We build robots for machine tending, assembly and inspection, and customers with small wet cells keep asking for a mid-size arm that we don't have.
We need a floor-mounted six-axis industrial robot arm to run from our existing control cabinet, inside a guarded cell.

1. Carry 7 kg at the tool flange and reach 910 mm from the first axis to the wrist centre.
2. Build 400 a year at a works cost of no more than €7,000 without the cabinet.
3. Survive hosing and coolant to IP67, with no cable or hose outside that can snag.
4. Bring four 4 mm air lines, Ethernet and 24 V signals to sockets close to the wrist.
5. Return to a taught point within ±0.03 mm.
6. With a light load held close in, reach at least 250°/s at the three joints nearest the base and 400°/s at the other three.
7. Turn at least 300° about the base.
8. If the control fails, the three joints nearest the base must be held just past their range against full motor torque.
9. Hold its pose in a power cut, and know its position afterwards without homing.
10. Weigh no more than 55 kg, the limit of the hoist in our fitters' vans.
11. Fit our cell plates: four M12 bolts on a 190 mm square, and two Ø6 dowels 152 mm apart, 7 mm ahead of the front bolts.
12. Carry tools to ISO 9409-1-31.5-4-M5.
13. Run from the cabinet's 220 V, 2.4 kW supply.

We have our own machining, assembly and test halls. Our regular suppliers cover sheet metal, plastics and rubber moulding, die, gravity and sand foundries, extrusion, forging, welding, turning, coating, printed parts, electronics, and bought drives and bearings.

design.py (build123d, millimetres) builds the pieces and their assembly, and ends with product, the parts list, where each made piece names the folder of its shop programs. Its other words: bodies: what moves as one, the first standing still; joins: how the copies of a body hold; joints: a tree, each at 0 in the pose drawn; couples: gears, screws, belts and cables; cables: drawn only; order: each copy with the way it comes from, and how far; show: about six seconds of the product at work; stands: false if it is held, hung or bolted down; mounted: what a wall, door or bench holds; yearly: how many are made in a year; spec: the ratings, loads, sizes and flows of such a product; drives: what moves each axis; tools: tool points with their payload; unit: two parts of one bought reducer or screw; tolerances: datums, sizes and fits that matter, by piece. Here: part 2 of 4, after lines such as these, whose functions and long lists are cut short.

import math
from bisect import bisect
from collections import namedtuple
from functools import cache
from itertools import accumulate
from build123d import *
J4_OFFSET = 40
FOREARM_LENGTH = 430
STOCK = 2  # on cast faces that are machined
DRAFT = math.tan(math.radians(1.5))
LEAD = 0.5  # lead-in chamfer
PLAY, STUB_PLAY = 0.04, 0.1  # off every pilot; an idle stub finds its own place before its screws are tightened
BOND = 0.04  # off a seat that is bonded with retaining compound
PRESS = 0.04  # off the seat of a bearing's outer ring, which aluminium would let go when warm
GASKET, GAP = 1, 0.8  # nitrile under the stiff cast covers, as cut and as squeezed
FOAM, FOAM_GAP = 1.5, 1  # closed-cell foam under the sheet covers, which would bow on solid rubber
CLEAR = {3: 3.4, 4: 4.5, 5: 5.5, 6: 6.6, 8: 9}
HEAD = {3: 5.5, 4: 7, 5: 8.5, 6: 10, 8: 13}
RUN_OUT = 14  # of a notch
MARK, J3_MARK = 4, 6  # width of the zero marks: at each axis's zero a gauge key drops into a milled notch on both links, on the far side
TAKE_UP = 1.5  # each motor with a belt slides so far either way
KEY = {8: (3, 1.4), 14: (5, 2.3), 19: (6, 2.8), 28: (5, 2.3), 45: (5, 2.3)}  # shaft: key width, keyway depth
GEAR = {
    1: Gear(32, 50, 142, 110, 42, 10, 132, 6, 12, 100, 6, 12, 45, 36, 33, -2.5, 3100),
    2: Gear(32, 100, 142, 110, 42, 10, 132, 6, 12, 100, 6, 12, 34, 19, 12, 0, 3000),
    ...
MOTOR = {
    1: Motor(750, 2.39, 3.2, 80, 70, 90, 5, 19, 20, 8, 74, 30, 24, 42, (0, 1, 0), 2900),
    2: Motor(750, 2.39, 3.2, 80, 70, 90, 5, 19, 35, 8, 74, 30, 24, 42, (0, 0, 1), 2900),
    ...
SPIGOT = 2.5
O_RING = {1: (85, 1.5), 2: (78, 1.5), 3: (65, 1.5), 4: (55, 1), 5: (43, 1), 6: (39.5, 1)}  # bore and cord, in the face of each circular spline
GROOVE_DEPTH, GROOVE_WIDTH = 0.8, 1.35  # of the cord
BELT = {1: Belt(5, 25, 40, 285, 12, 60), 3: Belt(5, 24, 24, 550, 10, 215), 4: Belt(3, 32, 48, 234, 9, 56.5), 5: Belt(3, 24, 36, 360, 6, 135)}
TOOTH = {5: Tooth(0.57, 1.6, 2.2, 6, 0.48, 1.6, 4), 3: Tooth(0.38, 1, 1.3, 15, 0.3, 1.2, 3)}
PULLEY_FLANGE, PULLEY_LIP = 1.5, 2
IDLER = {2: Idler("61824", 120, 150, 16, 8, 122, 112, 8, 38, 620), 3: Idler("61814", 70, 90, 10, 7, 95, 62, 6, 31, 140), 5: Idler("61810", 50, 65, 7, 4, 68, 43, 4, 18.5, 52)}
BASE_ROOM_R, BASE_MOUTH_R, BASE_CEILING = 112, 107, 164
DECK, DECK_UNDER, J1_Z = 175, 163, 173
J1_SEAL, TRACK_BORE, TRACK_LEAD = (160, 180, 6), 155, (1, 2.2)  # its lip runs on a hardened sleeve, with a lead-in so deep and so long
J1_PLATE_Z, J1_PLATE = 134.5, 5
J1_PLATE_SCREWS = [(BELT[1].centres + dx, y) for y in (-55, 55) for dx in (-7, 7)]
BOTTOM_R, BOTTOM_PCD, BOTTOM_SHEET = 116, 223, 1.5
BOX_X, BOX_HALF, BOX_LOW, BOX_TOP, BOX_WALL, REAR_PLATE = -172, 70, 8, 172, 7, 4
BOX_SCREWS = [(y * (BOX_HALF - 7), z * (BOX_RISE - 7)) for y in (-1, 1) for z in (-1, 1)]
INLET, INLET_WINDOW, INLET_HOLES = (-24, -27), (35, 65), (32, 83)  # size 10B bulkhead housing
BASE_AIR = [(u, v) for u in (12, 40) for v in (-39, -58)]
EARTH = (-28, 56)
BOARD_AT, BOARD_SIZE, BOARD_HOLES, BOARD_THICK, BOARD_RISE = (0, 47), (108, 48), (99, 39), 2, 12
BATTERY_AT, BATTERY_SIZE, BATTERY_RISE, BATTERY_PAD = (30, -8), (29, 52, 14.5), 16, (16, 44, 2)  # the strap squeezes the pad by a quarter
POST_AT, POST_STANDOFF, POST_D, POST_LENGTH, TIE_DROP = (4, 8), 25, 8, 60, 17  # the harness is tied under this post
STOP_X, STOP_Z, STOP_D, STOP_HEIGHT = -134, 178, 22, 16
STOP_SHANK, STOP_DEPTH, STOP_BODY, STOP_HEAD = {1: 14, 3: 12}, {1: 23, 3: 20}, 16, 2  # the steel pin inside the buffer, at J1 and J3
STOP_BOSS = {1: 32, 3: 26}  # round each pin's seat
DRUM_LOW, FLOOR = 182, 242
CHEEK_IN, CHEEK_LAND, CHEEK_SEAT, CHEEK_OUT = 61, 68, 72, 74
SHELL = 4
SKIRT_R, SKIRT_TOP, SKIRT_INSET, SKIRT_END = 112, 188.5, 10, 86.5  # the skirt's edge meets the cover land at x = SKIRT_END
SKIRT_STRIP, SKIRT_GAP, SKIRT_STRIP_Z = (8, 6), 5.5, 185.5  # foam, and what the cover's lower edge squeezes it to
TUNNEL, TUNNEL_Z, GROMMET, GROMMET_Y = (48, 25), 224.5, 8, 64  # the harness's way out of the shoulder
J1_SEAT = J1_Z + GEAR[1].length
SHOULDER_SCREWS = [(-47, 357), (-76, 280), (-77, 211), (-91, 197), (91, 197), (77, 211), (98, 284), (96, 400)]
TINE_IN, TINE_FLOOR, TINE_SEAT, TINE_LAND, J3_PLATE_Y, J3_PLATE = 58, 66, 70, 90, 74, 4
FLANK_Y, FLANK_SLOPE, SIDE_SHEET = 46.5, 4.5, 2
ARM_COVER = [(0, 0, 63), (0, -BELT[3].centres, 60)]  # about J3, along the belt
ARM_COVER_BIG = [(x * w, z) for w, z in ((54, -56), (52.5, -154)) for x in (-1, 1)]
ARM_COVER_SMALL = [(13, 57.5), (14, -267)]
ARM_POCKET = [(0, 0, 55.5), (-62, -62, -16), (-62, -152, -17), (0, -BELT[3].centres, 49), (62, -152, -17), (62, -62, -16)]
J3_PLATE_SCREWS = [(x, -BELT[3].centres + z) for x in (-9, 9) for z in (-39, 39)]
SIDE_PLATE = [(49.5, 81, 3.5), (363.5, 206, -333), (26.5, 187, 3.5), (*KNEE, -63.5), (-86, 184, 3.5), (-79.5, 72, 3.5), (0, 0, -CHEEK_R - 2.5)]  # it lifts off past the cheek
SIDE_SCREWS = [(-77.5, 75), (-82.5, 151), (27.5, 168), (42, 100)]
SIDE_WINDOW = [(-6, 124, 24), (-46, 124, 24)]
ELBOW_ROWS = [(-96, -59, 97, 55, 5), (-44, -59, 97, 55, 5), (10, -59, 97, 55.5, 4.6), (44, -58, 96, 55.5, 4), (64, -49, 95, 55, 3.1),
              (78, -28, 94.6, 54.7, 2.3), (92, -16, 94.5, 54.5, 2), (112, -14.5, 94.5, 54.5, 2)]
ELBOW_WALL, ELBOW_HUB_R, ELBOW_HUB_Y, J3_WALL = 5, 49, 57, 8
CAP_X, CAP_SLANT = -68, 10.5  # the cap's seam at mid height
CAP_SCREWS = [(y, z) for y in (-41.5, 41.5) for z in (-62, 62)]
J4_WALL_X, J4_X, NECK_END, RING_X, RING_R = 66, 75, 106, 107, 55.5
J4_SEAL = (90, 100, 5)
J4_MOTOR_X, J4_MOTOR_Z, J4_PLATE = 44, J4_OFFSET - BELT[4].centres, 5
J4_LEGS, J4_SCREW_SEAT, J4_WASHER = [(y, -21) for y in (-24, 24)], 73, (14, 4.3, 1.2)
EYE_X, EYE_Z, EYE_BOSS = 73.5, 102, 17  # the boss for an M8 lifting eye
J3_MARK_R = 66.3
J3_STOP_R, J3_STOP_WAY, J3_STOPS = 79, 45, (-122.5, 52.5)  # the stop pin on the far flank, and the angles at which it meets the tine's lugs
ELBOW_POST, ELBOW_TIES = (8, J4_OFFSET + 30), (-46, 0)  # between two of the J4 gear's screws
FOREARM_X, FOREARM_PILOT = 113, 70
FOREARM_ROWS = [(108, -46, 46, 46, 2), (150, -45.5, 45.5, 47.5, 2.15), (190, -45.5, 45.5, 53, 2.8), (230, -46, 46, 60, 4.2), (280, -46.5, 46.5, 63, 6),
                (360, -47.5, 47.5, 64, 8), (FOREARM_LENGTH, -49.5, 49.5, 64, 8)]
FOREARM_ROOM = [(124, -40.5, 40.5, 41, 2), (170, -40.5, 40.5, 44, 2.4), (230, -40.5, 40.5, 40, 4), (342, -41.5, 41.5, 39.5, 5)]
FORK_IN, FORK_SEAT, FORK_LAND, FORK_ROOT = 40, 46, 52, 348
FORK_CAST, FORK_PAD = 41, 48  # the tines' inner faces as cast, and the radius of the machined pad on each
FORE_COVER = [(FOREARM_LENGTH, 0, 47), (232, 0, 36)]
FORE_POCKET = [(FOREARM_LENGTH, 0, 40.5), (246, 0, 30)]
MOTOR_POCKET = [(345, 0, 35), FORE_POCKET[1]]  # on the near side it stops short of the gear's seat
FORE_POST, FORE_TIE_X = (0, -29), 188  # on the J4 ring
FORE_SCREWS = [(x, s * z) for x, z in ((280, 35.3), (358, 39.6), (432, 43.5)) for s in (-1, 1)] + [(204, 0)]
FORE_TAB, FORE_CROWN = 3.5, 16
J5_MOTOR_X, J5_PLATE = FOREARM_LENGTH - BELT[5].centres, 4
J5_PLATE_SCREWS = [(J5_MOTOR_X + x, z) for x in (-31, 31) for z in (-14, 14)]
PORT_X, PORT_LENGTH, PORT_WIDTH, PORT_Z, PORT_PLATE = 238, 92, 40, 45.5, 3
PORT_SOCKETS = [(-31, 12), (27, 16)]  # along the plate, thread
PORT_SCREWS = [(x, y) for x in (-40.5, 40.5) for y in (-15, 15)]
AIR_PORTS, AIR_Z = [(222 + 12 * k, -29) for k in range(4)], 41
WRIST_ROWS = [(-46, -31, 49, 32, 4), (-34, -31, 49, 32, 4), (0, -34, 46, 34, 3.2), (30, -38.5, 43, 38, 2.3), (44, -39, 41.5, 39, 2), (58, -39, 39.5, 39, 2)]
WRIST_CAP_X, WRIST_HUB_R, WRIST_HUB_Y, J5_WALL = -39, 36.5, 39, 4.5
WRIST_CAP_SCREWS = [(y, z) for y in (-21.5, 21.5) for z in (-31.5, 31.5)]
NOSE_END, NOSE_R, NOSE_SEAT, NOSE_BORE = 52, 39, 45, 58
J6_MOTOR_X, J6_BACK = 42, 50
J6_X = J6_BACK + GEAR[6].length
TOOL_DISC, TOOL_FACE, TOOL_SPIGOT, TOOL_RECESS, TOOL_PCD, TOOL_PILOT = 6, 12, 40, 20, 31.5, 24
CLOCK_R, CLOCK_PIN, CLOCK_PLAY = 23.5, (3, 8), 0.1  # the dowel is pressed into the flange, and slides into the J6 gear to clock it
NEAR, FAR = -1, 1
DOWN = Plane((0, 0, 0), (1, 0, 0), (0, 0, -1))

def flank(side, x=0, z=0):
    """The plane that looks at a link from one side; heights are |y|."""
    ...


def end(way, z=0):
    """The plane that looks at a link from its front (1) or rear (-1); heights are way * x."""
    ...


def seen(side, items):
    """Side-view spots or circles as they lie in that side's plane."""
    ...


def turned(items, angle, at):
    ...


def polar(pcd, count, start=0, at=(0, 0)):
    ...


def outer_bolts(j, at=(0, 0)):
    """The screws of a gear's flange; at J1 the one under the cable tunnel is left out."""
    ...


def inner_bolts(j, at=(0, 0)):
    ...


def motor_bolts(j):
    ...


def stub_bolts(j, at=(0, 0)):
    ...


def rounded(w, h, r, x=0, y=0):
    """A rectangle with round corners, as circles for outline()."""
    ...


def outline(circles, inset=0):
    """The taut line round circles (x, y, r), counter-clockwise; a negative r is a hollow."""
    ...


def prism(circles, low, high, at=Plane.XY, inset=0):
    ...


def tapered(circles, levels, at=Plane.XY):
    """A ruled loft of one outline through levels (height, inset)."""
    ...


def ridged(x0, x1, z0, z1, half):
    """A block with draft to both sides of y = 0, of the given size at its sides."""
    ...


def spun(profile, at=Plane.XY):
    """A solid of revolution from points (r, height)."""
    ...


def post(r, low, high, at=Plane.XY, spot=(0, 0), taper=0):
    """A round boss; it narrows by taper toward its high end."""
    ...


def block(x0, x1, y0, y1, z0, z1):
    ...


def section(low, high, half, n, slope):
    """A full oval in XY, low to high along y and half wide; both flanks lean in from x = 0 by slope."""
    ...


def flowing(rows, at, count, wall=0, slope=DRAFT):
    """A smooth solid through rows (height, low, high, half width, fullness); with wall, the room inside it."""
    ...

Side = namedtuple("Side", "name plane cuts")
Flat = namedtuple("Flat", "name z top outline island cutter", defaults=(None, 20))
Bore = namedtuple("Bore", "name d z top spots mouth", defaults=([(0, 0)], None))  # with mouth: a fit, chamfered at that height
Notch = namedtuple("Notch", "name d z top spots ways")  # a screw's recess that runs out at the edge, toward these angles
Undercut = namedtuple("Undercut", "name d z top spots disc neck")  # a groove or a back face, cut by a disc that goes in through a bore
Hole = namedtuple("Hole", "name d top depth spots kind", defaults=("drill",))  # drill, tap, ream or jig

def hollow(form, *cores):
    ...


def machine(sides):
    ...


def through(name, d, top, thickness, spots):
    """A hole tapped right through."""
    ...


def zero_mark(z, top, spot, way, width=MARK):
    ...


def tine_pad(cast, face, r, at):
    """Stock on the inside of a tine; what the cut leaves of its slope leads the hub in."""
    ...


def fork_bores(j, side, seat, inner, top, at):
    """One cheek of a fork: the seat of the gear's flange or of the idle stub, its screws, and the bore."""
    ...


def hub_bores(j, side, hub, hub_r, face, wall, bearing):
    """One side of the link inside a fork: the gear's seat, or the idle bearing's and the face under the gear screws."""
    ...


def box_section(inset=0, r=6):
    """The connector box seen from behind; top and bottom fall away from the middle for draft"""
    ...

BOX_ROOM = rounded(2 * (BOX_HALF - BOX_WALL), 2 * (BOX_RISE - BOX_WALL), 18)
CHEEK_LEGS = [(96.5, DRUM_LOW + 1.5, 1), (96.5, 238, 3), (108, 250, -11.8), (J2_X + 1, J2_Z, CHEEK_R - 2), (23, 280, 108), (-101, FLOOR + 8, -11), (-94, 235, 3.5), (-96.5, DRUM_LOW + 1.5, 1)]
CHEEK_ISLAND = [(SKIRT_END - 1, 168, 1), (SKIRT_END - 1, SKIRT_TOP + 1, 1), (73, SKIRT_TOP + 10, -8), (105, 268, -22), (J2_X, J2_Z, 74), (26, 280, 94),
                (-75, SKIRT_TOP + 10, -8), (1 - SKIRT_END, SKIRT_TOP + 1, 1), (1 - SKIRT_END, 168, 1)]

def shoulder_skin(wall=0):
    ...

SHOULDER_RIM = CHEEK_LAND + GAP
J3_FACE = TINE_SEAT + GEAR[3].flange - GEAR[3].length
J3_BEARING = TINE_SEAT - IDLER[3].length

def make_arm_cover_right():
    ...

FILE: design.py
def make_arm_cover_left():
    with BuildPart() as cover:
        add(mirror(make_arm_cover_right(), Plane.YZ, mode=Mode.PRIVATE))
    return cover.part


# ================================================================ elbow
ELBOW_MID = (ELBOW_ROWS[0][1] + ELBOW_ROWS[0][2]) / 2
CAP_RISE = (ELBOW_ROWS[0][2] - ELBOW_MID) / math.cos(math.radians(CAP_SLANT))
CAP_LAND = Plane((CAP_X, 0, ELBOW_MID), (0, -1, 0), (-math.cos(math.radians(CAP_SLANT)), 0, math.sin(math.radians(CAP_SLANT))))
ELBOW_PADS, PAD_Z = [(x, y) for x in (-38, 45) for y in (-26, 26)], 92.5
J3_STOP = polar(2 * J3_STOP_R, 1, J3_STOP_WAY)[0]


def slab(plane, height, half):
    """All that lies below a ridge on that plane; it stands height above the plane at y = +-half."""
    corners = [(-half, height), (0, height + half * DRAFT), (half, height), (half, -600), (-half, -600)]
    return Solid.extrude(plane * Face(Wire.make_polygon([(u, -200, h) for u, h in corners])), plane.y_dir * 400)


@cache
def elbow_form():
    with BuildPart() as form:
        add(flowing(ELBOW_ROWS, end(1), 22))
        add(slab(CAP_LAND, 1.5, 62), mode=Mode.INTERSECT)
        add(slab(end(1), NECK_END + 1.5, 62), mode=Mode.INTERSECT)
        for side in (NEAR, FAR):
            add(post(ELBOW_HUB_R + 1, 10, ELBOW_HUB_Y + 1.5, flank(side), taper=1.4))
        add(post(STOP_BOSS[3] / 2 + 0.5, ELBOW_HUB_Y - STOP_DEPTH[3], ELBOW_HUB_Y + 1.5, flank(FAR, *J3_STOP), taper=0.6))
        add(post(EYE_BOSS / 2, EYE_Z - 12, EYE_Z + 5, spot=(EYE_X, 0)) & ridged(0, NECK_END, 0, EYE_Z + STOCK, EYE_BOSS))
    return form.part


@cache
def elbow_core():
    g, b = GEAR[3], IDLER[3]
    with BuildPart() as core:
        add(flowing([(-120, *ELBOW_ROWS[0][1:]), *ELBOW_ROWS[1:]], end(1), 22, ELBOW_WALL))
        add(slab(CAP_LAND, 20, 62), mode=Mode.INTERSECT)
        add(block(J4_WALL_X, 130, -70, 70, -70, 110).translate((1, 0, 0)), mode=Mode.SUBTRACT)
        add([post(37, J4_WALL_X - STOCK, 80, end(1, J4_OFFSET)), *[post(8, J4_WALL_X - STOCK, 80, end(1), s) for s in J4_LEGS]], mode=Mode.SUBTRACT)
        add([*(post(5.2, -16, 30, CAP_LAND, s) for s in CAP_SCREWS), *(post(5, PAD_Z - 11, 99, spot=s) for s in ELBOW_PADS)], mode=Mode.SUBTRACT)
        add([post(ELBOW_HUB_R - 0.5, J3_FACE - J3_WALL - STOCK, 70, flank(NEAR)), post(ELBOW_HUB_R + 0.5, J3_BEARING - 3, 70, flank(FAR))], mode=Mode.SUBTRACT)
        add(prism(seen(FAR, [(*spot, STOP_BOSS[3] / 2) for spot in ((0, 0), (J4_WALL_X, J3_STOP[1]), J3_STOP)]), ELBOW_HUB_Y - STOP_DEPTH[3], 70, flank(FAR)), mode=Mode.SUBTRACT)  # ties the stop pin's boss to hub and wall
        add(spun([(0, 50), (26, 50), (26, J4_X + STOCK), (33, J4_X + STOCK), (33, J4_X + 4), (46.5, J4_X + 4), (46.5, 135), (0, 138)], end(1, J4_OFFSET)))
        add(spun([(0, 0), (b.outer / 2 - 4, 0), (b.outer / 2 - 4, ELBOW_HUB_Y + 1.5), (b.outer / 2 - 6, 82), (0, 82)], flank(FAR)))
        add(spun([(0, 0), (27, 0), (27, J3_FACE + STOCK), (g.ring / 2 - STOCK, J3_FACE + STOCK), (g.ring / 2 - STOCK, ELBOW_HUB_Y + 1.5), (g.ring / 2 - 4, 82), (0, 82)], flank(NEAR)))
    return core.part


def elbow_cuts():
    j4, (stop,) = (0, J4_OFFSET), seen(FAR, [J3_STOP])
    far = [Flat("Stop pad", ELBOW_HUB_Y, ELBOW_HUB_Y + 3, [(*stop, STOP_BOSS[3] / 2 + 2)]), Hole("Seat of the stop pin", STOP_SHANK[3], ELBOW_HUB_Y, STOP_DEPTH[3] + 1, [stop], "ream"),
           zero_mark(ELBOW_HUB_Y - 4.5, ELBOW_HUB_Y, (0, J3_MARK_R), 90, J3_MARK)]
    return [
        *[Side("near side" if side == NEAR else "far side", flank(side), hub_bores(3, side, ELBOW_HUB_Y, ELBOW_HUB_R, J3_FACE, J3_WALL, J3_BEARING)
               + far * (side == FAR)) for side in (NEAR, FAR)],
        Side("neck", end(1), [
            Flat("End of the neck", NECK_END, NECK_END + 4, [(*j4, 60)]),
            Bore("Seal bore", J4_SEAL[1], NECK_END - J4_SEAL[2] - 0.5, NECK_END, [j4], NECK_END),
            Bore("Gear seat", GEAR[4].ring, J4_X, J4_X + 4, [j4], J4_X + 4),
            Bore("Recesses for the bracket screws", J4_WASHER[0] + 2 * TAKE_UP + 0.5, J4_SCREW_SEAT, NECK_END + 2, J4_LEGS),
            Hole("Gear screws", CLEAR[3], J4_X, J4_X - J4_WALL_X + 2.5, inner_bolts(4, j4)),
            Hole("Bracket screws, with room to tension the belt", 4 + 2 * TAKE_UP, J4_SCREW_SEAT, 10, J4_LEGS),
            through("Cable post", 4, J4_X, J4_X - J4_WALL_X + STOCK, [ELBOW_POST]), zero_mark(NECK_END - 4, NECK_END, (RING_R - 1, J4_OFFSET), 0)]),
        Side("top", Plane.XY, [
            Flat("Seat of the lifting eye", EYE_Z, EYE_Z + 3, [(EYE_X, 0, EYE_BOSS / 2 + 3)], cutter=12), Bore("Accessory pads", 8, PAD_Z, 99, ELBOW_PADS),
            Hole("Lifting eye", 8, EYE_Z, 13, [(EYE_X, 0)], "tap"), Hole("Accessory screws", 4, PAD_Z, 6, ELBOW_PADS, "tap")]),
        Side("cap land", CAP_LAND, [
            Flat("Cap land", 0, 4, rounded(124, 172, 12)), Hole("Cap screws", 4, 0, 9, CAP_SCREWS, "tap")]),
        Side("inside", end(-1), [
            Bore("Face under the gear screws", 70, -J4_WALL_X, STOCK + 0.5 - J4_WALL_X, [j4]),
            Bore("Seat of the cable post", POST_D + 2, -J4_WALL_X, STOCK + 0.5 - J4_WALL_X, seen(FAR, [ELBOW_POST])),
            Bore("Seats of the motor bracket", 20, -J4_WALL_X, STOCK + 0.5 - J4_WALL_X, [(y * 0.95, z) for y, z in J4_LEGS])])]


def make_elbow():
    with BuildPart() as elbow:
        hollow(elbow_form(), elbow_core())
        machine(elbow_cuts())
    return elbow.part


# Caps: height, then how far the bottom, the top and the flanks are drawn in.
ELBOW_CAP = [(-STOCK, 0, 0, 0), (23, 0.8, 4.8, 0.8), (37, 11, 18, 12), (40.5, 26, 36, 26)]
ELBOW_CAP_SEAT = 18
WRIST_CAP = [(-STOCK, 0, 0, 0), (10, 0.4, 0.4, 0.4), (22, 2, 7, 3), (34, 9, 23, 9)]
WRIST_CAP_SEAT, WRIST_MID = 9, (WRIST_ROWS[0][1] + WRIST_ROWS[0][2]) / 2


def cap_casting(rise, half, n, levels, wall, screws, boss):
    def rings(rows, inset):
        return [Face(Pos(0, 0, z) * section(low + inset - rise, rise - high - inset, half - side - inset, n, DRAFT)) for z, low, high, side in rows]
    top = levels[-1][0]
    inner = [(levels[0][0] - 1, *levels[0][1:])] + [(z - wall * k, *rest) for k, (z, *rest) in zip((0.45, 0.8, 1), levels[1:])]
    with BuildPart() as room:
        loft(rings(inner, wall), ruled=True)
        add([tapered([(x, y, boss), (x + math.copysign(RUN_OUT, x), y + math.copysign(RUN_OUT, y), boss + 3)], [(-5, 0), (top, -1.5)]) for x, y in screws], mode=Mode.SUBTRACT)
    with BuildPart() as cap:
        loft(rings(levels, 0), ruled=True)
    return cap.part, room.part


def cap_cuts(w, h, screws, d, seat, top):
    return [Side("rim", DOWN, [Flat("Gasket face", 0, STOCK + 1, rounded(w + 12, h + 12, 12)), Hole("Screw holes", CLEAR[d], 0, seat + 0.5, screws)]),
            Side("outside", Plane.XY, [Notch("Screw recesses", 2 * d, seat, top, screws, (225, 135, -45, 45))])]


@cache
def elbow_cap_casting():
    return cap_casting(CAP_RISE, *ELBOW_ROWS[0][3:], ELBOW_CAP, SHELL, CAP_SCREWS, 6.5)


def elbow_cap_cuts():
    return cap_cuts(2 * ELBOW_ROWS[0][3], 2 * CAP_RISE, CAP_SCREWS, 4, ELBOW_CAP_SEAT, ELBOW_CAP[-1][0])


def make_elbow_cap():
    with BuildPart() as cap:
        hollow(*elbow_cap_casting())
        machine(elbow_cap_cuts())
    return cap.part


# ================================================================ forearm
J5_FACE = FORK_SEAT + GEAR[5].flange - GEAR[5].length
J5_BEARING = FORK_SEAT - IDLER[5].length
PORT_WINDOW = rounded(78, 20, 9.9)
FORE_SADDLE_X = 362


@cache
def forearm_form():
    x, _, r, half, n = FOREARM_ROWS[-1]
    nose = [(x + r * math.sqrt(1 - f * f), -r * f, r * f, half, n) for f in (0.97, 0.9, 0.8, 0.65, 0.5, 0.35, 0.2, 0.1)]
    with BuildPart() as form:
        add(flowing(FOREARM_ROWS + nose, end(1), 40))
        add(slab(end(-1), 1.5 - FOREARM_X, 70), mode=Mode.INTERSECT)
        add(block(0, 500, -FORK_LAND - 1.5, FORK_LAND + 1.5, -60, 60), mode=Mode.INTERSECT)
        add(tapered(rounded(PORT_LENGTH + 2, PORT_WIDTH + 2, 6, PORT_X, 0), [(34, -1), (PORT_Z + 3, -1)]) & ridged(PORT_X - 46, PORT_X + 46, 36, PORT_Z + 1.6, 24))
        add(tapered(rounded(14, 8, 2, 321, 46), [(-6, 0.4), (0, 0), (6, 0.4)], Plane.XZ))  # pad for a clip of the tool's hoses
        add([tapered(seen(side, pocket), [(FORK_SEAT + 1.5, STOCK), (FORK_LAND + 2, 1.5)], flank(side))
             for side, pocket in ((NEAR, MOTOR_POCKET), (NEAR, [(FOREARM_LENGTH, 0, GEAR[5].d / 2)]), (FAR, FORE_POCKET))], mode=Mode.SUBTRACT)
    return form.part


@cache
def forearm_cores():
    with BuildPart() as core:
        add(flowing(FOREARM_ROOM, end(1), 12))
        add(spun([(0, 84), (FOREARM_PILOT / 2 - STOCK, 86), (FOREARM_PILOT / 2 - STOCK, 130), (0, 130)], end(1)))
        add(prism(PORT_WINDOW, 30, 70, Plane((PORT_X, 0, 0))) & ridged(PORT_X - 60, PORT_X + 60, 20, 64, 12))
        add(tapered(rounded(46, 56, 5, J5_MOTOR_X, 0), [(30, 0), (FORK_LAND + 1.5, 0), (72, 1.5)], flank(NEAR)))
        add(tapered(seen(FAR, rounded(100, 54, 14, 286, 0)), [(30, 0), (FORK_LAND + 1.5, 0), (72, 1.5)], flank(FAR)))
    with BuildPart() as gap:
        add(prism(rounded(170, 2 * FORK_CAST, 14, FORK_ROOT + 85, 0), -80, 80))
        add(ridged(FORK_ROOT - 5, 495, -68, 68, FORK_CAST + 1), mode=Mode.INTERSECT)
        for side in (NEAR, FAR):
            add(tine_pad(FORK_CAST, FORK_IN, FORK_PAD, flank(side, FOREARM_LENGTH)), mode=Mode.SUBTRACT)
            add(post(IDLER[5].bore / 2 - STOCK, 30, 72, flank(side, FOREARM_LENGTH), taper=1.5))
    return [core.part, gap.part]


def forearm_cuts():
    j5, sides = (FOREARM_LENGTH, 0), []
    for side in (NEAR, FAR):
        at = seen(side, [j5])[0]
        cuts = [Flat("Cover land", FORK_LAND, FORK_LAND + 3, seen(side, [(*j5, 62), (200, 0, 56)])),
                Flat("Motor pocket" if side == NEAR else "Cable pocket", FORK_SEAT, FORK_LAND, seen(side, MOTOR_POCKET if side == NEAR else FORE_POCKET)),
                Undercut("Inner face", 2 * FORK_PAD + 4, FORK_IN - 6, FORK_IN, [at], 63, 20), Hole("Cover screws", 3, FORK_LAND, 6, seen(side, FORE_SCREWS), "tap")]
        flange_seat, *bores = fork_bores(5, side, FORK_SEAT, FORK_IN, FORK_LAND, at)
        if side == NEAR:
            cuts += [flange_seat, *bores, through("Motor plate screws", 3, FORK_SEAT, 7, J5_PLATE_SCREWS)]
        else:  # the stub's flange lies free in the cable pocket
            cuts += [*bores, through("Saddle screws", 3, FORK_SEAT, 6, seen(side, [(FORE_SADDLE_X, z) for z in (-14, 14)])), zero_mark(FORK_IN, FORK_LAND, (at[0] - FORE_COVER[0][2] - 2.7, 0), 180)]
        sides.append(Side("near tine" if side == NEAR else "far tine", flank(side), cuts))
    return sides + [
        Side("root", end(-1), [
            Flat("Root face", -FOREARM_X, 5 - FOREARM_X, [(0, 0, 52)]),
            Bore("Pilot", FOREARM_PILOT, -FOREARM_X - 13, -FOREARM_X, mouth=-FOREARM_X),
            Hole("Gear screws", 3, -FOREARM_X, 7.5, outer_bolts(4), "tap")]),
        Side("top", Plane.XY, [
            Flat("Port land", PORT_Z, PORT_Z + 3, rounded(PORT_LENGTH + 12, PORT_WIDTH + 12, 8, PORT_X, 0), cutter=12),
            Flat("Air port land", AIR_Z, PORT_Z + 1, rounded(52, 22, 6.5, AIR_PORTS[0][0] + 18, -34), cutter=12),
            through("Port plate screws", 3, PORT_Z, 8, turned(PORT_SCREWS, 0, (PORT_X, 0))),
            through("Air ports", 5, AIR_Z, 7, AIR_PORTS)])]


def make_forearm():
    with BuildPart() as forearm:
        hollow(forearm_form(), *forearm_cores())
        machine(forearm_cuts())
    return forearm.part


def crown(levels):
    """The swelling of a forearm cover; levels are (height, inset, how far its rear end is drawn forward)."""
    (x, _, r), (rear, _, rear_r) = FORE_COVER
    return Solid.make_loft([Pos(0, 0, z) * outline([(x, 0, r), (rear + shift, 0, rear_r + (r - rear_r) * shift / (x - rear))], inset) for z, inset, shift in levels])


@cache
def forearm_cover_casting():
    with BuildPart() as cover:
        add(tapered(FORE_COVER, [(-1.5, 0), (FORE_TAB - 0.8, 0.2), (FORE_TAB, 0.9)]))
        add(crown([(1, 0.8, 30), (6, 2, 32), (10.5, 6.5, 34), (14, 14, 35), (FORE_CROWN, 25, 36)]))
    with BuildPart() as room:
        add(crown([(-2, 5, 34), (3.5, 5.6, 35), (7.5, 9, 37), (10.8, 16, 38), (FORE_CROWN - 3.5, 26, 39)]))
        add([post(4.6, -3, FORE_CROWN, spot=s, taper=-1.2) for s in FORE_SCREWS[:6]], mode=Mode.SUBTRACT)
    return cover.part, room.part


FORE_COVER_SEAT = 2.5


def forearm_cover_cuts():
    return [Side("rim", DOWN, [Flat("Gasket face", 0, 2.5, [(x, y, r + 12) for x, y, r in FORE_COVER]), Hole("Screw holes", CLEAR[3], 0, FORE_COVER_SEAT + 0.5, FORE_SCREWS)]),
            Side("outside", Plane.XY, [Notch("Screw recesses", 6, FORE_COVER_SEAT, FORE_CROWN, FORE_SCREWS[:6], (-93, 93) * 3),
                                       Bore("Tab screw recess", 6, FORE_COVER_SEAT, FORE_CROWN, FORE_SCREWS[6:])])]


@cache
def make_forearm_cover():
    with BuildPart() as cover:
        hollow(*forearm_cover_casting())
        machine(forearm_cover_cuts())
    return cover.part


# ================================================================ wrist
WRIST_LAND = end(-1, WRIST_MID).offset(-WRIST_CAP_X)


@cache
def wrist_form():
    with BuildPart() as form:
        add(flowing(WRIST_ROWS, end(1), 14))
        add(slab(WRIST_LAND, 1.5, 45), mode=Mode.INTERSECT)
        add(slab(end(1), NOSE_END + 1.5, 45), mode=Mode.INTERSECT)
        for side in (NEAR, FAR):
            add(post(WRIST_HUB_R + 1.2, 0, WRIST_HUB_Y + 1.5, flank(side), taper=1.3))
    return form.part


@cache
def wrist_core():
    g, b = GEAR[5], IDLER[5]
    with BuildPart() as core:
        add(flowing([(-70, *WRIST_ROWS[0][1:]), *WRIST_ROWS[1:]], end(1), 14, SHELL))
        add(slab(WRIST_LAND, 20, 45), mode=Mode.INTERSECT)
        add(block(31, 70, -50, 50, -50, 60), mode=Mode.SUBTRACT)
        add([post(3.8, -11, 30, WRIST_LAND, s) for s in WRIST_CAP_SCREWS], mode=Mode.SUBTRACT)
        add([post(WRIST_HUB_R - 2, J5_FACE - J5_WALL - 1.5, 60, flank(NEAR)), post(WRIST_HUB_R - 0.5, J5_BEARING - 1.5, 60, flank(FAR))], mode=Mode.SUBTRACT)
        add([prism(rounded(MOTOR[6].frame + 3, MOTOR[6].frame + 3, 3), 10, 36, end(1)), prism(rounded(30, 25, 3, 14), 10, 36, end(1))])  # way for the motor and its sockets
        add(spun([(0, 34.5), (NOSE_BORE / 2 - STOCK, 34.5), (NOSE_BORE / 2 - STOCK, 76), (0, 78)], end(1)))
        add(spun([(0, 0), (b.outer / 2 - 4.5, 0), (b.outer / 2 - 4.5, WRIST_HUB_Y + 1.5), (b.outer / 2 - 6, 60), (0, 60)], flank(FAR)))
        add(spun([(0, 0), (18, 0), (18, J5_FACE + STOCK), (g.ring / 2 - STOCK, J5_FACE + STOCK), (g.ring / 2 - STOCK, WRIST_HUB_Y + 1.5), (g.ring / 2 - 3.5, 60), (0, 60)], flank(NEAR)))
    return core.part


def wrist_cuts():
    return [
        *[Side("near side" if side == NEAR else "far side", flank(side), hub_bores(5, side, WRIST_HUB_Y, WRIST_HUB_R, J5_FACE, J5_WALL, J5_BEARING)) for side in (NEAR, FAR)],
        Side("nose", end(1), [
            Flat("End of the nose", NOSE_END, NOSE_END + 4, [(0, 0, 44)]),
            Bore("Gear pilot", GEAR[6].d, NOSE_SEAT, NOSE_END, mouth=NOSE_END),
            Bore("Way for the motor", NOSE_BORE, 36, NOSE_SEAT),
            Hole("Gear screws", 3, NOSE_SEAT, 7, outer_bolts(6), "tap"), zero_mark(NOSE_END - 5, NOSE_END, (NOSE_R + 0.3, 0), 0)]),
        Side("cap land", WRIST_LAND, [Flat("Cap land", 0, 4, rounded(76, 92, 12)), Hole("Cap screws", 3, 0, 7, WRIST_CAP_SCREWS, "tap")])]


def make_wrist():
    with BuildPart() as wrist:
        hollow(wrist_form(), wrist_core())
        machine(wrist_cuts())
    return wrist.part


@cache
def wrist_cap_casting():
    return cap_casting(WRIST_ROWS[0][2] - WRIST_MID, *WRIST_ROWS[0][3:], WRIST_CAP, 3.5, WRIST_CAP_SCREWS, 4.2)


def wrist_cap_cuts():
    return cap_cuts(2 * WRIST_ROWS[0][3], 2 * (WRIST_ROWS[0][2] - WRIST_MID), WRIST_CAP_SCREWS, 3, WRIST_CAP_SEAT, WRIST_CAP[-1][0])


def make_wrist_cap():
    with BuildPart() as cap:
        hollow(*wrist_cap_casting())
        machine(wrist_cap_cuts())
    return cap.part


# ================================================================ turned pieces
# A turned piece is its steps (diameter, where the step ends along z), outside and inside, from z = start upward; lead (depth, length) tapers its start for a seal.
Turning = namedtuple("Turning", "start outside inside edge lead", defaults=(LEAD, None))


def stepped(start, steps, way, edge):
    """The contour (r, z) of the steps with every outer corner chamfered; way is 1 outside, -1 inside."""
    points, low = [], start
    for k, (d, high) in enumerate(steps):
        r = d / 2
        rises = [way * (r - steps[i][0] / 2) if 0 <= i < len(steps) else 9 for i in (k - 1, k + 1)]
        a, b = (min(edge, rise * 0.6, (high - low) / 3) if rise > 0.2 and d else 0 for rise in rises)
        points += ([(r - way * a, low), (r, low + a)] if a else [(r, low)]) + ([(r, high - b), (r - way * b, high)] if b else [(r, high)])
        low = high
    return points


def contour(t, way):
    points, r = stepped(t.start, t.outside if way > 0 else t.inside, way, t.edge), t.outside[0][0] / 2
    return [(r - t.lead[0], t.start), (r, t.start + t.lead[1]), *points[2:]] if t.lead and way > 0 else points


def turn(t):
    with BuildSketch(Plane.XZ) as half:
        Polygon(*contour(t, 1), *contour(t, -1)[::-1], align=None)
    return half.sketch


def stub_turning(j):
    b, step = IDLER[j], {2: CHEEK_SEAT - CHEEK_IN, 3: TINE_SEAT - TINE_IN, 5: FORK_SEAT - FORK_IN}[j] - 1
    return Turning(-b.length, [(b.d - BOND, -step), (b.bore - STUB_PLAY, 0), (GEAR[j].d, b.flange)], [(b.hollow, b.flange)], 0.8)


def stub_cuts(j):
    return [Side("flange", Plane.XY, [Hole("Screw holes", CLEAR[GEAR[j].outer_screw], IDLER[j].flange, IDLER[j].flange + 0.5, stub_bolts(j))])]


def make_stub(j):
    with BuildPart() as stub:
        revolve(turn(stub_turning(j)), Axis.Z)
        machine(stub_cuts(j))
    return stub.part


# A stiff tube, piloted in the gear's back cover, keeps the harness off the spinning hollow shaft
SLEEVE_FLANGE, SLEEVE_PILOT, SLEEVE_GAP = 2.5, 2, 0.5
SLEEVE_LENGTH, SLEEVE_WALL, SLEEVE_PCD = {1: 77, 4: 60}, {1: 1.5, 4: 1}, {1: 53, 4: 36}


def sleeve_bolts(j):
    return polar(SLEEVE_PCD[j], 4, 45)


def sleeve_turning(j):
    d = GEAR[j].hollow - 2 * SLEEVE_GAP
    return Turning(-SLEEVE_LENGTH[j], [(d, -SLEEVE_PILOT), (GEAR[j].shaft + 0.1 - PLAY, 0), (SLEEVE_PCD[j] + 8, SLEEVE_FLANGE)], [(d - 2 * SLEEVE_WALL[j], SLEEVE_FLANGE)], 0.3)


def sleeve_cuts(j):
    return [Side("flange", Plane.XY, [Hole("Screw holes", CLEAR[3], SLEEVE_FLANGE, SLEEVE_FLANGE + 0.5, sleeve_bolts(j))])]


def make_sleeve(j):
    with BuildPart() as sleeve:
        revolve(turn(sleeve_turning(j)), Axis.Z)
        machine(sleeve_cuts(j))
    return sleeve.part


J4_BACK = J4_X + GEAR[4].length
J4_RING = Turning(RING_X, [(2 * RING_R, FOREARM_X), (FOREARM_PILOT - PLAY, FOREARM_X + 4)], [(GEAR[4].d, J4_BACK), (48, FOREARM_X + 4)], 0.8)


def j4_ring_cuts():
    return [Side("front", Plane.XY, [Hole("Screw holes", CLEAR[3], FOREARM_X, FOREARM_X - J4_BACK + 0.2, outer_bolts(4)),
                                     through("Cable post", 4, FOREARM_X + 4, FOREARM_X + 4 - J4_BACK, [FORE_POST]), zero_mark(FOREARM_X - 2.5, FOREARM_X, (RING_R - 1, 0), 0)])]


def make_j4_ring():
    with BuildPart() as ring:
        revolve(turn(J4_RING), Axis.Z)
        machine(j4_ring_cuts())
    return ring.part


J6_ADAPTER = Turning(J6_MOTOR_X, [(NOSE_BORE - 0.4, NOSE_SEAT), (GEAR[6].d - PLAY, J6_BACK)], [(MOTOR[6].spigot, J6_BACK)])


def j6_adapter_cuts():
    return [Side("gear side", Plane.XY, [Hole("Gear screws", CLEAR[3], J6_BACK, J6_BACK - NOSE_SEAT + 0.5, outer_bolts(6)),
                                         through("Motor screws", 3, J6_BACK, J6_BACK - J6_MOTOR_X, motor_bolts(6))])]


def make_j6_adapter():
    with BuildPart() as adapter:
        revolve(turn(J6_ADAPTER), Axis.Z)
        machine(j6_adapter_cuts())
    return adapter.part


NOSE_CLAMP, NOSE_SCREW_SEAT = J6_BACK + GEAR[6].flange, 64
NOSE_RING = Turning(NOSE_END + 0.3, [(2 * NOSE_R, J6_X - 5), (2 * NOSE_R - 4, J6_X - 0.5)], [(GEAR[6].d + 0.1, NOSE_CLAMP), (GEAR[6].ring + 1, J6_X - 0.5)])


def nose_ring_cuts():
    return [Side("front", Plane.XY, [Bore("Screw recesses", 6, NOSE_SCREW_SEAT, J6_X, outer_bolts(6)),
                                     Hole("Screw holes", CLEAR[3], NOSE_SCREW_SEAT, NOSE_SCREW_SEAT - NOSE_CLAMP + 0.5, outer_bolts(6)),
                                     zero_mark(J6_X - 2.5, J6_X, (GEAR[6].ring / 2 + 1, 0), 0)])]


def nose_ring_rim():
    """The ring of blind holes in its rim, for a pin spanner."""
    return [Side("rim", Plane((0, 0, J6_X - 8), (0, 0, 1), (*way, 0)), [Hole("Spanner hole", 3, NOSE_R, 3, [(0, 0)], "jig")]) for way in polar(2, 8)]


def make_nose_ring():
    with BuildPart() as ring:
        revolve(turn(NOSE_RING), Axis.Z)
        machine(nose_ring_cuts() + nose_ring_rim())
    return ring.part


TOOL_SCREW_SEAT = 2.8
TOOL_FLANGE = Turning(-1.8, [(TOOL_PILOT - PLAY, 0), (GEAR[6].ring + 2, TOOL_DISC), (TOOL_SPIGOT, TOOL_FACE)], [(0, TOOL_FACE - 6), (TOOL_RECESS, TOOL_FACE)], 0.4)


def tool_flange_cuts():
    return [Side("tool side", Plane.XY, [
        Bore("Screw recesses", 6, TOOL_SCREW_SEAT, TOOL_DISC + 1, inner_bolts(6)), Hole("Screw holes", CLEAR[3], TOOL_SCREW_SEAT, TOOL_SCREW_SEAT + 0.5, inner_bolts(6)),
        Hole("Tool screws", 5, TOOL_FACE, 8, polar(TOOL_PCD, 4, 45), "tap"), Hole("Tool dowel", 5, TOOL_FACE, 6, [(0, TOOL_PCD / 2)], "ream"),
        Hole("Clocking dowel", CLOCK_PIN[0], TOOL_DISC, TOOL_DISC + 0.5, [(-CLOCK_R, 0)], "ream"), zero_mark(TOOL_DISC - 1.8, TOOL_DISC, (GEAR[6].ring / 2 + 1, 0), 0)])]


def make_tool_flange():
    with BuildPart() as flange:
        revolve(turn(TOOL_FLANGE), Axis.Z)
        machine(tool_flange_cuts())
    return flange.part

# A stop pin is left soft: in a runaway it bends before its seat or the cast lug breaks, and is then changed.
STOP_PIN = {j: Turning(-STOP_DEPTH[j], [(shank + PRESS, 0), (STOP_BODY, STOP_HEIGHT - STOP_HEAD), (STOP_D - 3, STOP_HEIGHT)], [(0, STOP_HEIGHT)]) for j, shank in STOP_SHANK.items()}


def make_stop_pin(j):
    with BuildPart() as pin:
        revolve(turn(STOP_PIN[j]), Axis.Z)
    return pin.part


SEAL_TRACK = Turning(DECK + 0.5 - DRUM_LOW, [(J1_SEAL[0], 0)], [(TRACK_BORE, 0)], 0.4, TRACK_LEAD)


def make_seal_track():
    with BuildPart() as track:
        revolve(turn(SEAL_TRACK), Axis.Z)
    return track.part


# ================================================================ belt pulleys
Pulley = namedtuple("Pulley", "pitch teeth width bore r")


def pulley(j, on_motor):
    b = BELT[j]
    teeth = b.driver if on_motor else b.driven
    return Pulley(b.pitch, teeth, b.width + 1, (MOTOR if on_motor else GEAR)[j].shaft, round(teeth * b.pitch / math.pi / 2 - TOOTH[b.pitch].offset, 2))


def pulley_turning(p):
    return Turning(-PULLEY_FLANGE, [(2 * (p.r + PULLEY_LIP), 0), (2 * p.r, p.width)], [(p.bore, p.width)], 0.3)


def pulley_grooves(p):
    """Where the grooves lie; the set screw is at 90 degrees, in the root of one, where the belt doesn't bear."""
    return [90 + k * 360 / p.teeth for k in range(p.teeth)]


def groove_circles(p):
    """Tip, root and tip of the groove that lies on +x."""
    t = TOOTH[p.pitch]
    root, flare = p.r - t.depth + t.root, math.radians(t.flank)
    spread = flare + math.asin((t.root + t.tip - root * math.sin(flare)) / (p.r - t.tip))
    x, y = (p.r - t.tip) * math.cos(spread), (p.r - t.tip) * math.sin(spread)
    return [(x, -y, t.tip), (root, 0, -t.root), (x, y, t.tip)]


@cache
def make_pulley(p):
    (key, keyway), set_screw = KEY[p.bore], TOOTH[p.pitch].set_screw
    with BuildPart() as wheel:
        revolve(turn(pulley_turning(p)), Axis.Z)
        with BuildSketch():
            Circle(p.r + 1)
            add(shape([c for a in pulley_grooves(p) for c in turned(groove_circles(p), a, (0, 0))]), mode=Mode.SUBTRACT)
        extrude(amount=p.width, mode=Mode.SUBTRACT)
        add(block(0, p.bore / 2 + keyway, -key / 2, key / 2, -2, p.width + 1), mode=Mode.SUBTRACT)
        add(post(set_screw / 2, 0, p.r + 1, flank(FAR), (0, p.width / 2)), mode=Mode.SUBTRACT)
    return wheel.part


# ================================================================ plates, cut flat
def corners(size, at=(0, 0)):
    return [(at[0] + x * size[0] / 2, at[1] + y * size[1] / 2) for x in (-1, 1) for y in (-1, 1)]


def plate(face, thickness, *holes, slots=None):
    """A flat piece with groups of holes (diameter, spots) and slots (width, spots, direction) for tensioning a belt."""
    with BuildPart() as flat:
        with BuildSketch():
            add(face)
            for d, spots in holes:
                with Locations(*spots):
                    Circle(d / 2, mode=Mode.SUBTRACT)
            if slots:
                with Locations(*slots[1]):
                    SlotCenterToCenter(2 * TAKE_UP, slots[0], rotation=slots[2], mode=Mode.SUBTRACT)
        extrude(amount=thickness)
    return flat.part


def shape(circles, inset=0):
    return Face(outline(circles, inset))


GAUGE_EYE = 5  # for the hook of the spring scale that sets a belt's tension


def make_j1_motor_plate():
    rim = [(8, -55, 8), (32, -32, 7.5), (32, 32, 7.5), (8, 55, 8), (-8, 55, 8), (-32, 32, 7.5), (-32, -32, 7.5), (-8, -55, 8)]
    return plate(shape(rim), J1_PLATE, (MOTOR[1].spigot + 0.3, [(0, 0)]), (5, motor_bolts(1)), slots=(CLEAR[5], turned(J1_PLATE_SCREWS, 0, (-BELT[1].centres, 0)), 0))


def make_j3_motor_plate():
    rim = [(9, -40, 5.5), (25, -25, 6.5), (25, 25, 6.5), (9, 40, 5.5), (-9, 40, 5.5), (-25, 25, 6.5), (-25, -25, 6.5), (-9, -40, 5.5)]
    return plate(shape(rim), J3_PLATE, (MOTOR[3].spigot + 0.3, [(0, 0)]), (4, motor_bolts(3)), (GAUGE_EYE, [(0, -38)]),
                 slots=(CLEAR[4], turned(J3_PLATE_SCREWS, 0, (0, BELT[3].centres)), 90))


def make_j5_motor_plate():
    return plate(shape(rounded(76, 44, 6)), J5_PLATE, (MOTOR[5].spigot + 0.3, [(0, 0)]), (3, motor_bolts(5)), (GAUGE_EYE, [(-31, 0)]),
                 slots=(CLEAR[3], turned(J5_PLATE_SCREWS, 0, (-J5_MOTOR_X, 0)), 0))


def make_bottom_cover():
    return plate(shape([(0, 0, BOTTOM_R)]), BOTTOM_SHEET, (CLEAR[3], polar(BOTTOM_PCD, 8, 22.5)))


STRAP_HOLES, BATTERY_STRAP = 52, 40
STANDOFF_HOLE, BLIND = {3: 4.2, 4: 7.1}, {3: 8, 4: 10}  # by thread: the seat of a standoff, and how deep it is tapped
BATTERY_POSTS = [(BATTERY_AT[0] + k * BATTERY_STRAP / 2, BATTERY_AT[1]) for k in (-1, 1)]


def make_connector_plate():
    face = shape(box_section()) - shape(rounded(*INLET_WINDOW, 3, *INLET))
    return plate(face, REAR_PLATE, (CLEAR[4], BOX_SCREWS), (4, corners(INLET_HOLES, INLET)), (5, [*BASE_AIR, EARTH]),
                 (STANDOFF_HOLE[3], corners(BOARD_HOLES, BOARD_AT) + BATTERY_POSTS), (STANDOFF_HOLE[4], [POST_AT]))


@cache
def make_side_plate():
    return plate(shape(SIDE_PLATE), SIDE_SHEET, (CLEAR[3], SIDE_SCREWS))


def make_port_plate():
    return plate(shape(rounded(PORT_LENGTH, PORT_WIDTH, 6)), PORT_PLATE, (CLEAR[3], PORT_SCREWS), *[(d, [(x, 0)]) for x, d in PORT_SOCKETS])


STRAP = 2


@cache
def make_strap(span, screw):  # holds a cable run or the battery
    return plate(shape([(span / 2, 0, 5), (-span / 2, 0, 5)]), STRAP, (CLEAR[screw], [(-span / 2, 0), (span / 2, 0)]))


def make_board():  # encoder junction and backup supply
    return plate(shape(rounded(*BOARD_SIZE, 3)), BOARD_THICK, (3.2, corners(BOARD_HOLES)))


LEG_IN, LEG_OUT, LEG_HALF, LEG_HEIGHT = 19.5, 30, 7, J4_WALL_X - J4_MOTOR_X
LEG_SPOTS = [(y, z - J4_MOTOR_Z) for y, z in J4_LEGS]
BRACKET_OUTLINE = rounded(2 * LEG_OUT, 2 * LEG_OUT, 7)


def j4_bracket_cuts():
    return [Side("leg side", Plane.XY, [Bore("Way for the pulley", 36, -1, J4_PLATE), Hole("Leg screws", 4, LEG_HEIGHT, 10, LEG_SPOTS, "tap")]),
            Side("motor side", DOWN, [Bore("Motor pilot", MOTOR[4].spigot + 0.1, -SPIGOT - 0.3, 0), through("Motor screws", 4, 0, J4_PLATE, motor_bolts(4))])]


def make_j4_bracket():
    with BuildPart() as bracket:
        extrude(shape(BRACKET_OUTLINE), J4_PLATE)
        with Locations(*[(math.copysign((LEG_IN + LEG_OUT) / 2, y), z, J4_PLATE) for y, z in LEG_SPOTS]):
            Box(LEG_OUT - LEG_IN, 2 * LEG_HALF, LEG_HEIGHT - J4_PLATE, align=(Align.CENTER, Align.CENTER, Align.MIN))
        machine(j4_bracket_cuts())
    return bracket.part


# ================================================================ gaskets
PLATE_SPACER = {3: (6, 3.2, FOAM_GAP), 4: (8, 4.3, FOAM_GAP)}  # in the foam under the plates that carry plugs, so that their screws clamp metal


def make_bottom_gasket():
    return plate(shape([(0, 0, BOTTOM_R + 0.5)]), FOAM, (2 * BASE_MOUTH_R - 1, [(0, 0)]), (CLEAR[3], polar(BOTTOM_PCD, 8, 22.5)))


def make_box_gasket():
    return plate(shape(box_section(), 0.2) - shape(BOX_ROOM), FOAM, (PLATE_SPACER[4][0], BOX_SCREWS))


@cache
def make_shoulder_gasket():
    """Each leg ends in a toe that presses on the skirt's flank and lies under the end of the skirt strip, which closes the ring."""
    toes = [shape(rounded(6, SKIRT_STRIP[1] + 1, 0.5, s * (SKIRT_END + 2.8), SKIRT_STRIP_Z + 0.5)) for s in (-1, 1)]
    return plate(shape(CHEEK_LEGS) - shape(CHEEK_ISLAND, -0.8) + toes, GASKET, (CLEAR[4], SHOULDER_SCREWS))


@cache
def make_arm_gasket():
    return plate(shape(ARM_COVER, 0.2) - shape(ARM_POCKET, 0.5), GASKET, (CLEAR[5], ARM_COVER_BIG), (CLEAR[3], ARM_COVER_SMALL))


@cache
def make_side_gasket():
    return plate(shape(SIDE_PLATE, 0.2) - shape(SIDE_WINDOW, -2), FOAM, (CLEAR[3], SIDE_SCREWS))


@cache
def make_forearm_gasket():
    return plate(shape(FORE_COVER, -0.2) - shape(FORE_POCKET), GASKET, (CLEAR[3], FORE_SCREWS))


def make_port_gasket():
    return plate(shape(rounded(PORT_LENGTH, PORT_WIDTH, 6)) - shape(PORT_WINDOW), FOAM, (PLATE_SPACER[3][0], PORT_SCREWS))


def cap_gasket(rise, half, n, screws, d):
    opening = Face(section(5 - rise, rise - 5, half - 5, n, DRAFT)) - [shape([(*s, d + 1.5)]) for s in screws]
    return plate(Face(section(-rise, rise, half, n, DRAFT)) - opening, GASKET, (CLEAR[d], screws))


@cache
def make_skirt_strip():
    """It follows the near half of the shoulder's skirt, from one leg of the gasket to the other; drawn as squeezed"""
    level = Pos(0, 0.1 - SHOULDER_RIM - 30, SKIRT_STRIP_Z) * shape(rounded(260, 60, 1))
    band = (level & shoulder_skin(SKIRT_INSET - SKIRT_GAP - 0.1)) - shoulder_skin(SKIRT_INSET + 0.1)
    with BuildPart() as strip:
        extrude(Pos(0, 0, -SKIRT_STRIP_Z) * band, SKIRT_STRIP[1] / 2, both=True)
    return strip.part


def make_grommet():
    """It is wedged between the J1 gear and the tunnel's roof, and slit at one end, where the earth lead lies, to go round the harness."""
    high, cables = TUNNEL_Z + TUNNEL[1] / 2 - J1_SEAT, 13
    return plate(shape(rounded(TUNNEL[0], high, 5, 0, high / 2), -0.4) - shape(rounded(40, 11, 4, 0, cables)) - shape(rounded(20, 2.4, 0.2, -24, cables)), GROMMET)


def make_elbow_gasket():
    return cap_gasket(CAP_RISE, *ELBOW_ROWS[0][3:], CAP_SCREWS, 4)


def make_wrist_gasket():
    return cap_gasket(WRIST_ROWS[0][2] - WRIST_MID, *WRIST_ROWS[0][3:], WRIST_CAP_SCREWS, 3)


# ================================================================ bought: gear units, motors, bearings, seals, belts
def gear_back(g):
    return 4 if g.flange > 6 else 2.5


def gear_thread(g):
    return 2 * g.inner_screw + 3


def make_circular_spline(j):
    """The toothed rigid ring with the cross roller bearing's inner ring and the front cover."""
    g = GEAR[j]
    r, cup, top, rib = g.ring / 2, 1.27 * g.size + 0.4, g.length - gear_back(g) - 0.3, g.length - g.flange + 1
    with BuildPart() as ring:
        add(spun([(g.shaft / 2 + 0.05, 0), (r - LEAD, 0), (r, LEAD), (r, rib), (r + 1.2, rib), (r + 1.2, top - 1), (r, top - 1), (r, top), (cup, top), (cup, 4), (g.shaft / 2 + 0.05, 4)]))
        add([post(g.inner_screw / 2, 0, gear_thread(g), spot=s) for s in inner_bolts(j)], mode=Mode.SUBTRACT)
        bore, cord = O_RING[j]
        add(tube(bore + 2 * GROOVE_WIDTH * cord, bore, GROOVE_DEPTH * cord), mode=Mode.SUBTRACT)
        if j == 6:
            add([post(TOOL_PILOT / 2, 0, 2), post((CLOCK_PIN[0] + CLOCK_PLAY) / 2, 0, CLOCK_PIN[1] / 2 + 1, spot=(CLOCK_R, 0))], mode=Mode.SUBTRACT)
    return ring.part


def make_flexspline(j):
    """The hat-shaped flexible cup with the bearing's outer ring and the back cover."""
    g = GEAR[j]
    r, cup, back, low, out = g.ring / 2 + 0.05, 1.27 * g.size + 0.2, g.length - gear_back(g), g.length - g.flange, g.d / 2
    with BuildPart() as hat:
        add(spun([(g.shaft / 2 + 0.05, g.length), (g.shaft / 2 + 0.05, back), (cup - 0.8, back), (cup - 0.8, 4.4), (cup, 4.4), (cup, back), (r, back), (r, back - 1.25), (r + 1.3, back - 1.25),
                  (r + 1.3, low + 0.95), (r, low + 0.95), (r, low), (out - LEAD, low), (out, low + LEAD), (out, g.length - LEAD), (out - LEAD, g.length)]))
        add([post(CLEAR[g.outer_screw] / 2, low, g.length, spot=s) for s in outer_bolts(j)], mode=Mode.SUBTRACT)
        if j in SLEEVE_PCD:
            add([post(1.5, back, g.length, spot=s) for s in sleeve_bolts(j)], mode=Mode.SUBTRACT)
    return hat.part


def shaft_key(d, low, high):
    w, depth = KEY[d]
    return block(d / 2 - 1.5, d / 2 + depth - 0.2, -w / 2, w / 2, low, high)


def make_wave_generator(j):
    """The oval cam in its thin bearing, on the input shaft."""
    g = GEAR[j]
    low, high = -g.front if g.front else 2.2, g.length + (g.back or -0.5)
    with BuildPart() as cam:
        add([post(g.shaft / 2, low, high), post(1.27 * g.size - 0.8, 4.5, 4.5 + 0.28 * g.length), post(g.shaft / 2 + 2, 4.1, g.length - gear_back(g) - 0.1)])
        if j in BELT:
            add(shaft_key(g.shaft, *((low + 0.5, low + BELT[j].width) if g.front else (high - BELT[j].width, high - 0.5))))
        if g.hollow:
            add(post(g.hollow / 2, low, high), mode=Mode.SUBTRACT)
        if j not in BELT:
            add(block(0, g.hollow / 2 + KEY[g.hollow][1], -KEY[g.hollow][0] / 2, KEY[g.hollow][0] / 2, low, high), mode=Mode.SUBTRACT)
    return cam.part


def motor_face(j, relieved):
    m = MOTOR[j]
    face = shape(rounded(m.frame, m.frame, 2)) & shape([(0, 0, m.pcd / 2 + m.screw + 1.5)])
    return face - [shape([(*s, HEAD[m.screw] / 2 + 0.6), (2 * s[0], 2 * s[1], m.frame / 3)]) for s in motor_bolts(j)] if relieved else face


@cache
def make_stator(j):
    m = MOTOR[j]
    with BuildPart() as stator:
        extrude(motor_face(j, False), m.flange, dir=(0, 0, -1))
        extrude(motor_face(j, True), m.stator, dir=(0, 0, -1))
        add(post(m.spigot / 2, 0, SPIGOT))
        add([post(m.shaft / 2 + 0.05, -m.stator, SPIGOT), post(m.rotor / 2 + 0.5, 6 - m.stator, -m.flange - 6),
             *[post(CLEAR[m.screw] / 2, -m.flange, 0, spot=s) for s in motor_bolts(j)]], mode=Mode.SUBTRACT)
    return stator.part


def socket_height(j):
    return 5.8 if MOTOR[j].frame == 40 else 9


def sockets(j):
    """The mouths of a motor's power and encoder sockets, z toward the cable."""
    m = MOTOR[j]
    way, x, mid = Vector(m.plugs), m.frame / 2 + socket_height(j) / 2, -m.stator - m.brake / 2
    return [Plane((x, 5 * way.Y, mid + 6 * k) if way.Y else (x, 5.5 * k, mid + 2 * way.Z), (1, 0, 0), way).location for k in (1, -1)]


def plug_outline(j, k, inset):
    """A rectangle with one corner cut off as the key. The power plug (k = 0) and the encoder plug (1) are of opposite hands: neither enters the other's socket."""
    a, b, hand = socket_height(j) / 2 - inset, 5 - inset, 1 - 2 * k
    return Face(Wire.make_polygon([(x, hand * y) for x, y in ((-a, -b), (a, -b), (a, b - 2), (a - 2, b), (-a, b))][::hand]))


def make_brake(j):
    """The spring-applied brake in its housing, which carries both sockets."""
    m = MOTOR[j]
    with BuildPart() as brake:
        extrude(Pos(0, 0, -m.stator) * motor_face(j, True), m.brake, dir=(0, 0, -1))
        add([at * block(-socket_height(j) / 2 - 1, socket_height(j) / 2, -5, 5, -10, 0) for at in sockets(j)])
        add([at * Solid.extrude(plug_outline(j, k, 1), (0, 0, -6)) for k, at in enumerate(sockets(j))], mode=Mode.SUBTRACT)
        add([post(m.shaft / 2 + 0.5, -m.stator - m.brake, -m.stator), post(0.34 * m.frame + 0.5, -m.stator - 9.3, -m.stator - 4.7)], mode=Mode.SUBTRACT)
    return brake.part


def make_encoder(j):
    m = MOTOR[j]
    top, r = -m.stator - m.brake, min(0.45 * m.frame, 27)
    with BuildPart() as encoder:
        add(spun([(0, top - m.encoder), (r - 3, top - m.encoder), (r, top - m.encoder + 3), (r, top), (r - 2, top), (r - 2, top - m.encoder + 6), (0, top - m.encoder + 6)]))
    return encoder.part


def make_rotor(j):
    """Shaft with key, magnets, brake disc and code disc."""
    m = MOTOR[j]
    tail = -m.stator - m.brake - 8
    with BuildPart() as rotor:
        add([post(m.shaft / 2, tail, m.reach), post(m.rotor / 2, 6.3 - m.stator, -m.flange - 6.3), post(0.34 * m.frame, -m.stator - 9, -m.stator - 5),
             post(0.25 * m.frame, tail, tail + 1.5), shaft_key(m.shaft, 6, m.reach - 0.5)])
    return rotor.part


PLUG = 7


@cache
def make_plug(j, k):
    with BuildPart() as plug:
        extrude(plug_outline(j, k, 0.98), 6, dir=(0, 0, -1))
        extrude(plug_outline(j, k, 0.1), PLUG, dir=(0, 0, 1))
    return plug.part


def make_bearing_ring(j, inner):
    b = IDLER[j]
    mid, w, play = (b.d + b.outer) / 4, b.width, 0 if inner else 0.05
    r, edge = (b.d / 2, 0.4) if inner else (b.outer / 2, -0.4)
    with BuildPart() as ring:
        add(spun([(r + edge, 0), (mid - 1 + play, 0), (mid - 1 + play, w / 4), (mid + 1 + play, w / 2), (mid - 1 + play, 3 * w / 4), (mid - 1 + play, w), (r + edge, w), (r, w - 0.4), (r, 0.4)]))
    return ring.part


def make_seal(d, outer, width):
    r, out = d / 2, outer / 2
    with BuildPart() as seal:
        add(spun([(r + 1.5, 0), (out - 0.4, 0), (out, 0.4), (out, width), (out - 1.2, width), (out - 1.2, 1.2), (r + 2.2, 1.2), (r + 1.8, 0.8 * width), (r + 0.6, 0.8 * width), (r, 0.6 * width)]))
    return seal.part


def make_o_ring(bore, cord):
    with BuildPart() as ring:
        Torus((bore + cord) / 2, cord / 2)
    return ring.part


def make_belt(j):
    """From the motor pulley at the origin to the gear pulley on +x; its back without the teeth"""
    b = BELT[j]
    wheels = [(0, 0, pulley(j, True).r), (b.centres, 0, pulley(j, False).r)]
    with BuildPart() as belt:
        extrude(shape(wheels, -TOOTH[b.pitch].back) - shape(wheels), b.width, dir=(0, 0, 1))
    return belt.part


# ================================================================ bought: fittings and fasteners
def make_inlet():
    """Heavy-duty connector, size 10B: bulkhead housing with its pin insert."""
    with BuildPart() as inlet:
        extrude(shape(rounded(43, 93, 4)), 4)
        extrude(shape(rounded(43, 73, 5)), 29)
        extrude(shape(rounded(33, 63, 3)), 12, dir=(0, 0, -1))
        add(prism(rounded(37, 67, 3), 16, 30), mode=Mode.SUBTRACT)
        add([post(1.25, 16, 26, spot=(5.5 * i, 7.5 * k)) for i in (-2, -1, 0, 1, 2) for k in range(-3, 4)])
        add([post(2.5, s * 21, s * 25, end(1), (y, 17)) for y in (-20, 20) for s in (-1, 1)])
        add([post(CLEAR[4] / 2, 0, 4, spot=s) for s in corners(INLET_HOLES)], mode=Mode.SUBTRACT)
    return inlet.part


@cache
def make_inlet_lever():
    """One of the housing's two locking levers, swung open."""
    cheek = [(20, 17, 7), (37, 26, 7), (47, 35, 3), (20, 48, 4), (8, 47, 3), (8, 36, 3), (4, 24, -8)]
    with BuildPart() as lever:
        for s in (-1, 1):
            add(prism(cheek, *sorted((s * 21.7, s * 23.5)), end(1)))
        add(prism([(47.5, 35, 1.2), (54, 40, 1.2)], -22, 22, end(1)))
        add(prism([(31, 43, 1.2), (12, 49.5, 1.2)], -22, 22, end(1)))
        add(post(2.5, -25, 25, end(1), (20, 17)), mode=Mode.SUBTRACT)
    return lever.part


AIR_STEM = 12


@cache
def make_air_fitting():
    with BuildPart() as fitting:
        with BuildSketch():
            RegularPolygon(4.5, 6, major_radius=False)
        extrude(amount=3.5)
        add([post(4.2, 0, 7.5), post(2.5, -8, 0), post(1.6, -AIR_STEM, 0)])
        add([post(2, 2, 8), post(1, -AIR_STEM, 3)], mode=Mode.SUBTRACT)
    return fitting.part


SOCKET_TAIL = 12


def make_port_socket(d):
    """A round panel socket under its screw cap."""
    with BuildPart() as socket:
        with BuildSketch():
            RegularPolygon(d / 2 + 2, 6, major_radius=False)
        extrude(amount=2.5)
        add([post(d / 2, -7, 0), post(d / 2 - 2, -SOCKET_TAIL, 0), post(d / 2 + 0.5, 0, d - 6), post(d / 2 + 1.5, d - 7, d - 4)])
    return socket.part


def make_earth_lead():
    with BuildPart() as lead:
        extrude(shape([(0, 0, 5.5), (0, 10, 2.5)]), 1)
        add([post(2, 9, 17, flank(FAR), (0, 2.2)), post(1.2, 16, 52, flank(FAR), (0, 2.2)), post(2.2, 49, 56, flank(FAR), (0, 2.2))])
        add(prism([(0, 55, 2), (0, 64, 7)], 1.5, 2.9))
        add([post(2.65, 0, 1), post(3.5, 0, 4, spot=(0, 64))], mode=Mode.SUBTRACT)
    return lead.part


def make_cap_tether():
    """The rubber strap that keeps the two sockets' caps from getting lost; its eyes are stretched over their necks."""
    (a, _), (b, _) = PORT_SOCKETS
    with BuildPart() as tether:
        with BuildSketch():
            with Locations(((a + b) / 2, 0)):
                Rectangle(b - a, 7)
            for x, d in PORT_SOCKETS:
                with Locations((x, 0)):
                    Circle(d / 2 + 2.5)
                    Circle(d / 2 + 0.3, mode=Mode.SUBTRACT)
        extrude(amount=2.5)
    return tether.part


def make_dowel(d, length):
    with BuildPart() as dowel:
        revolve(turn(Turning(0, [(d, length)], [(0, length)], 0.3)), Axis.Z)
    return dowel.part
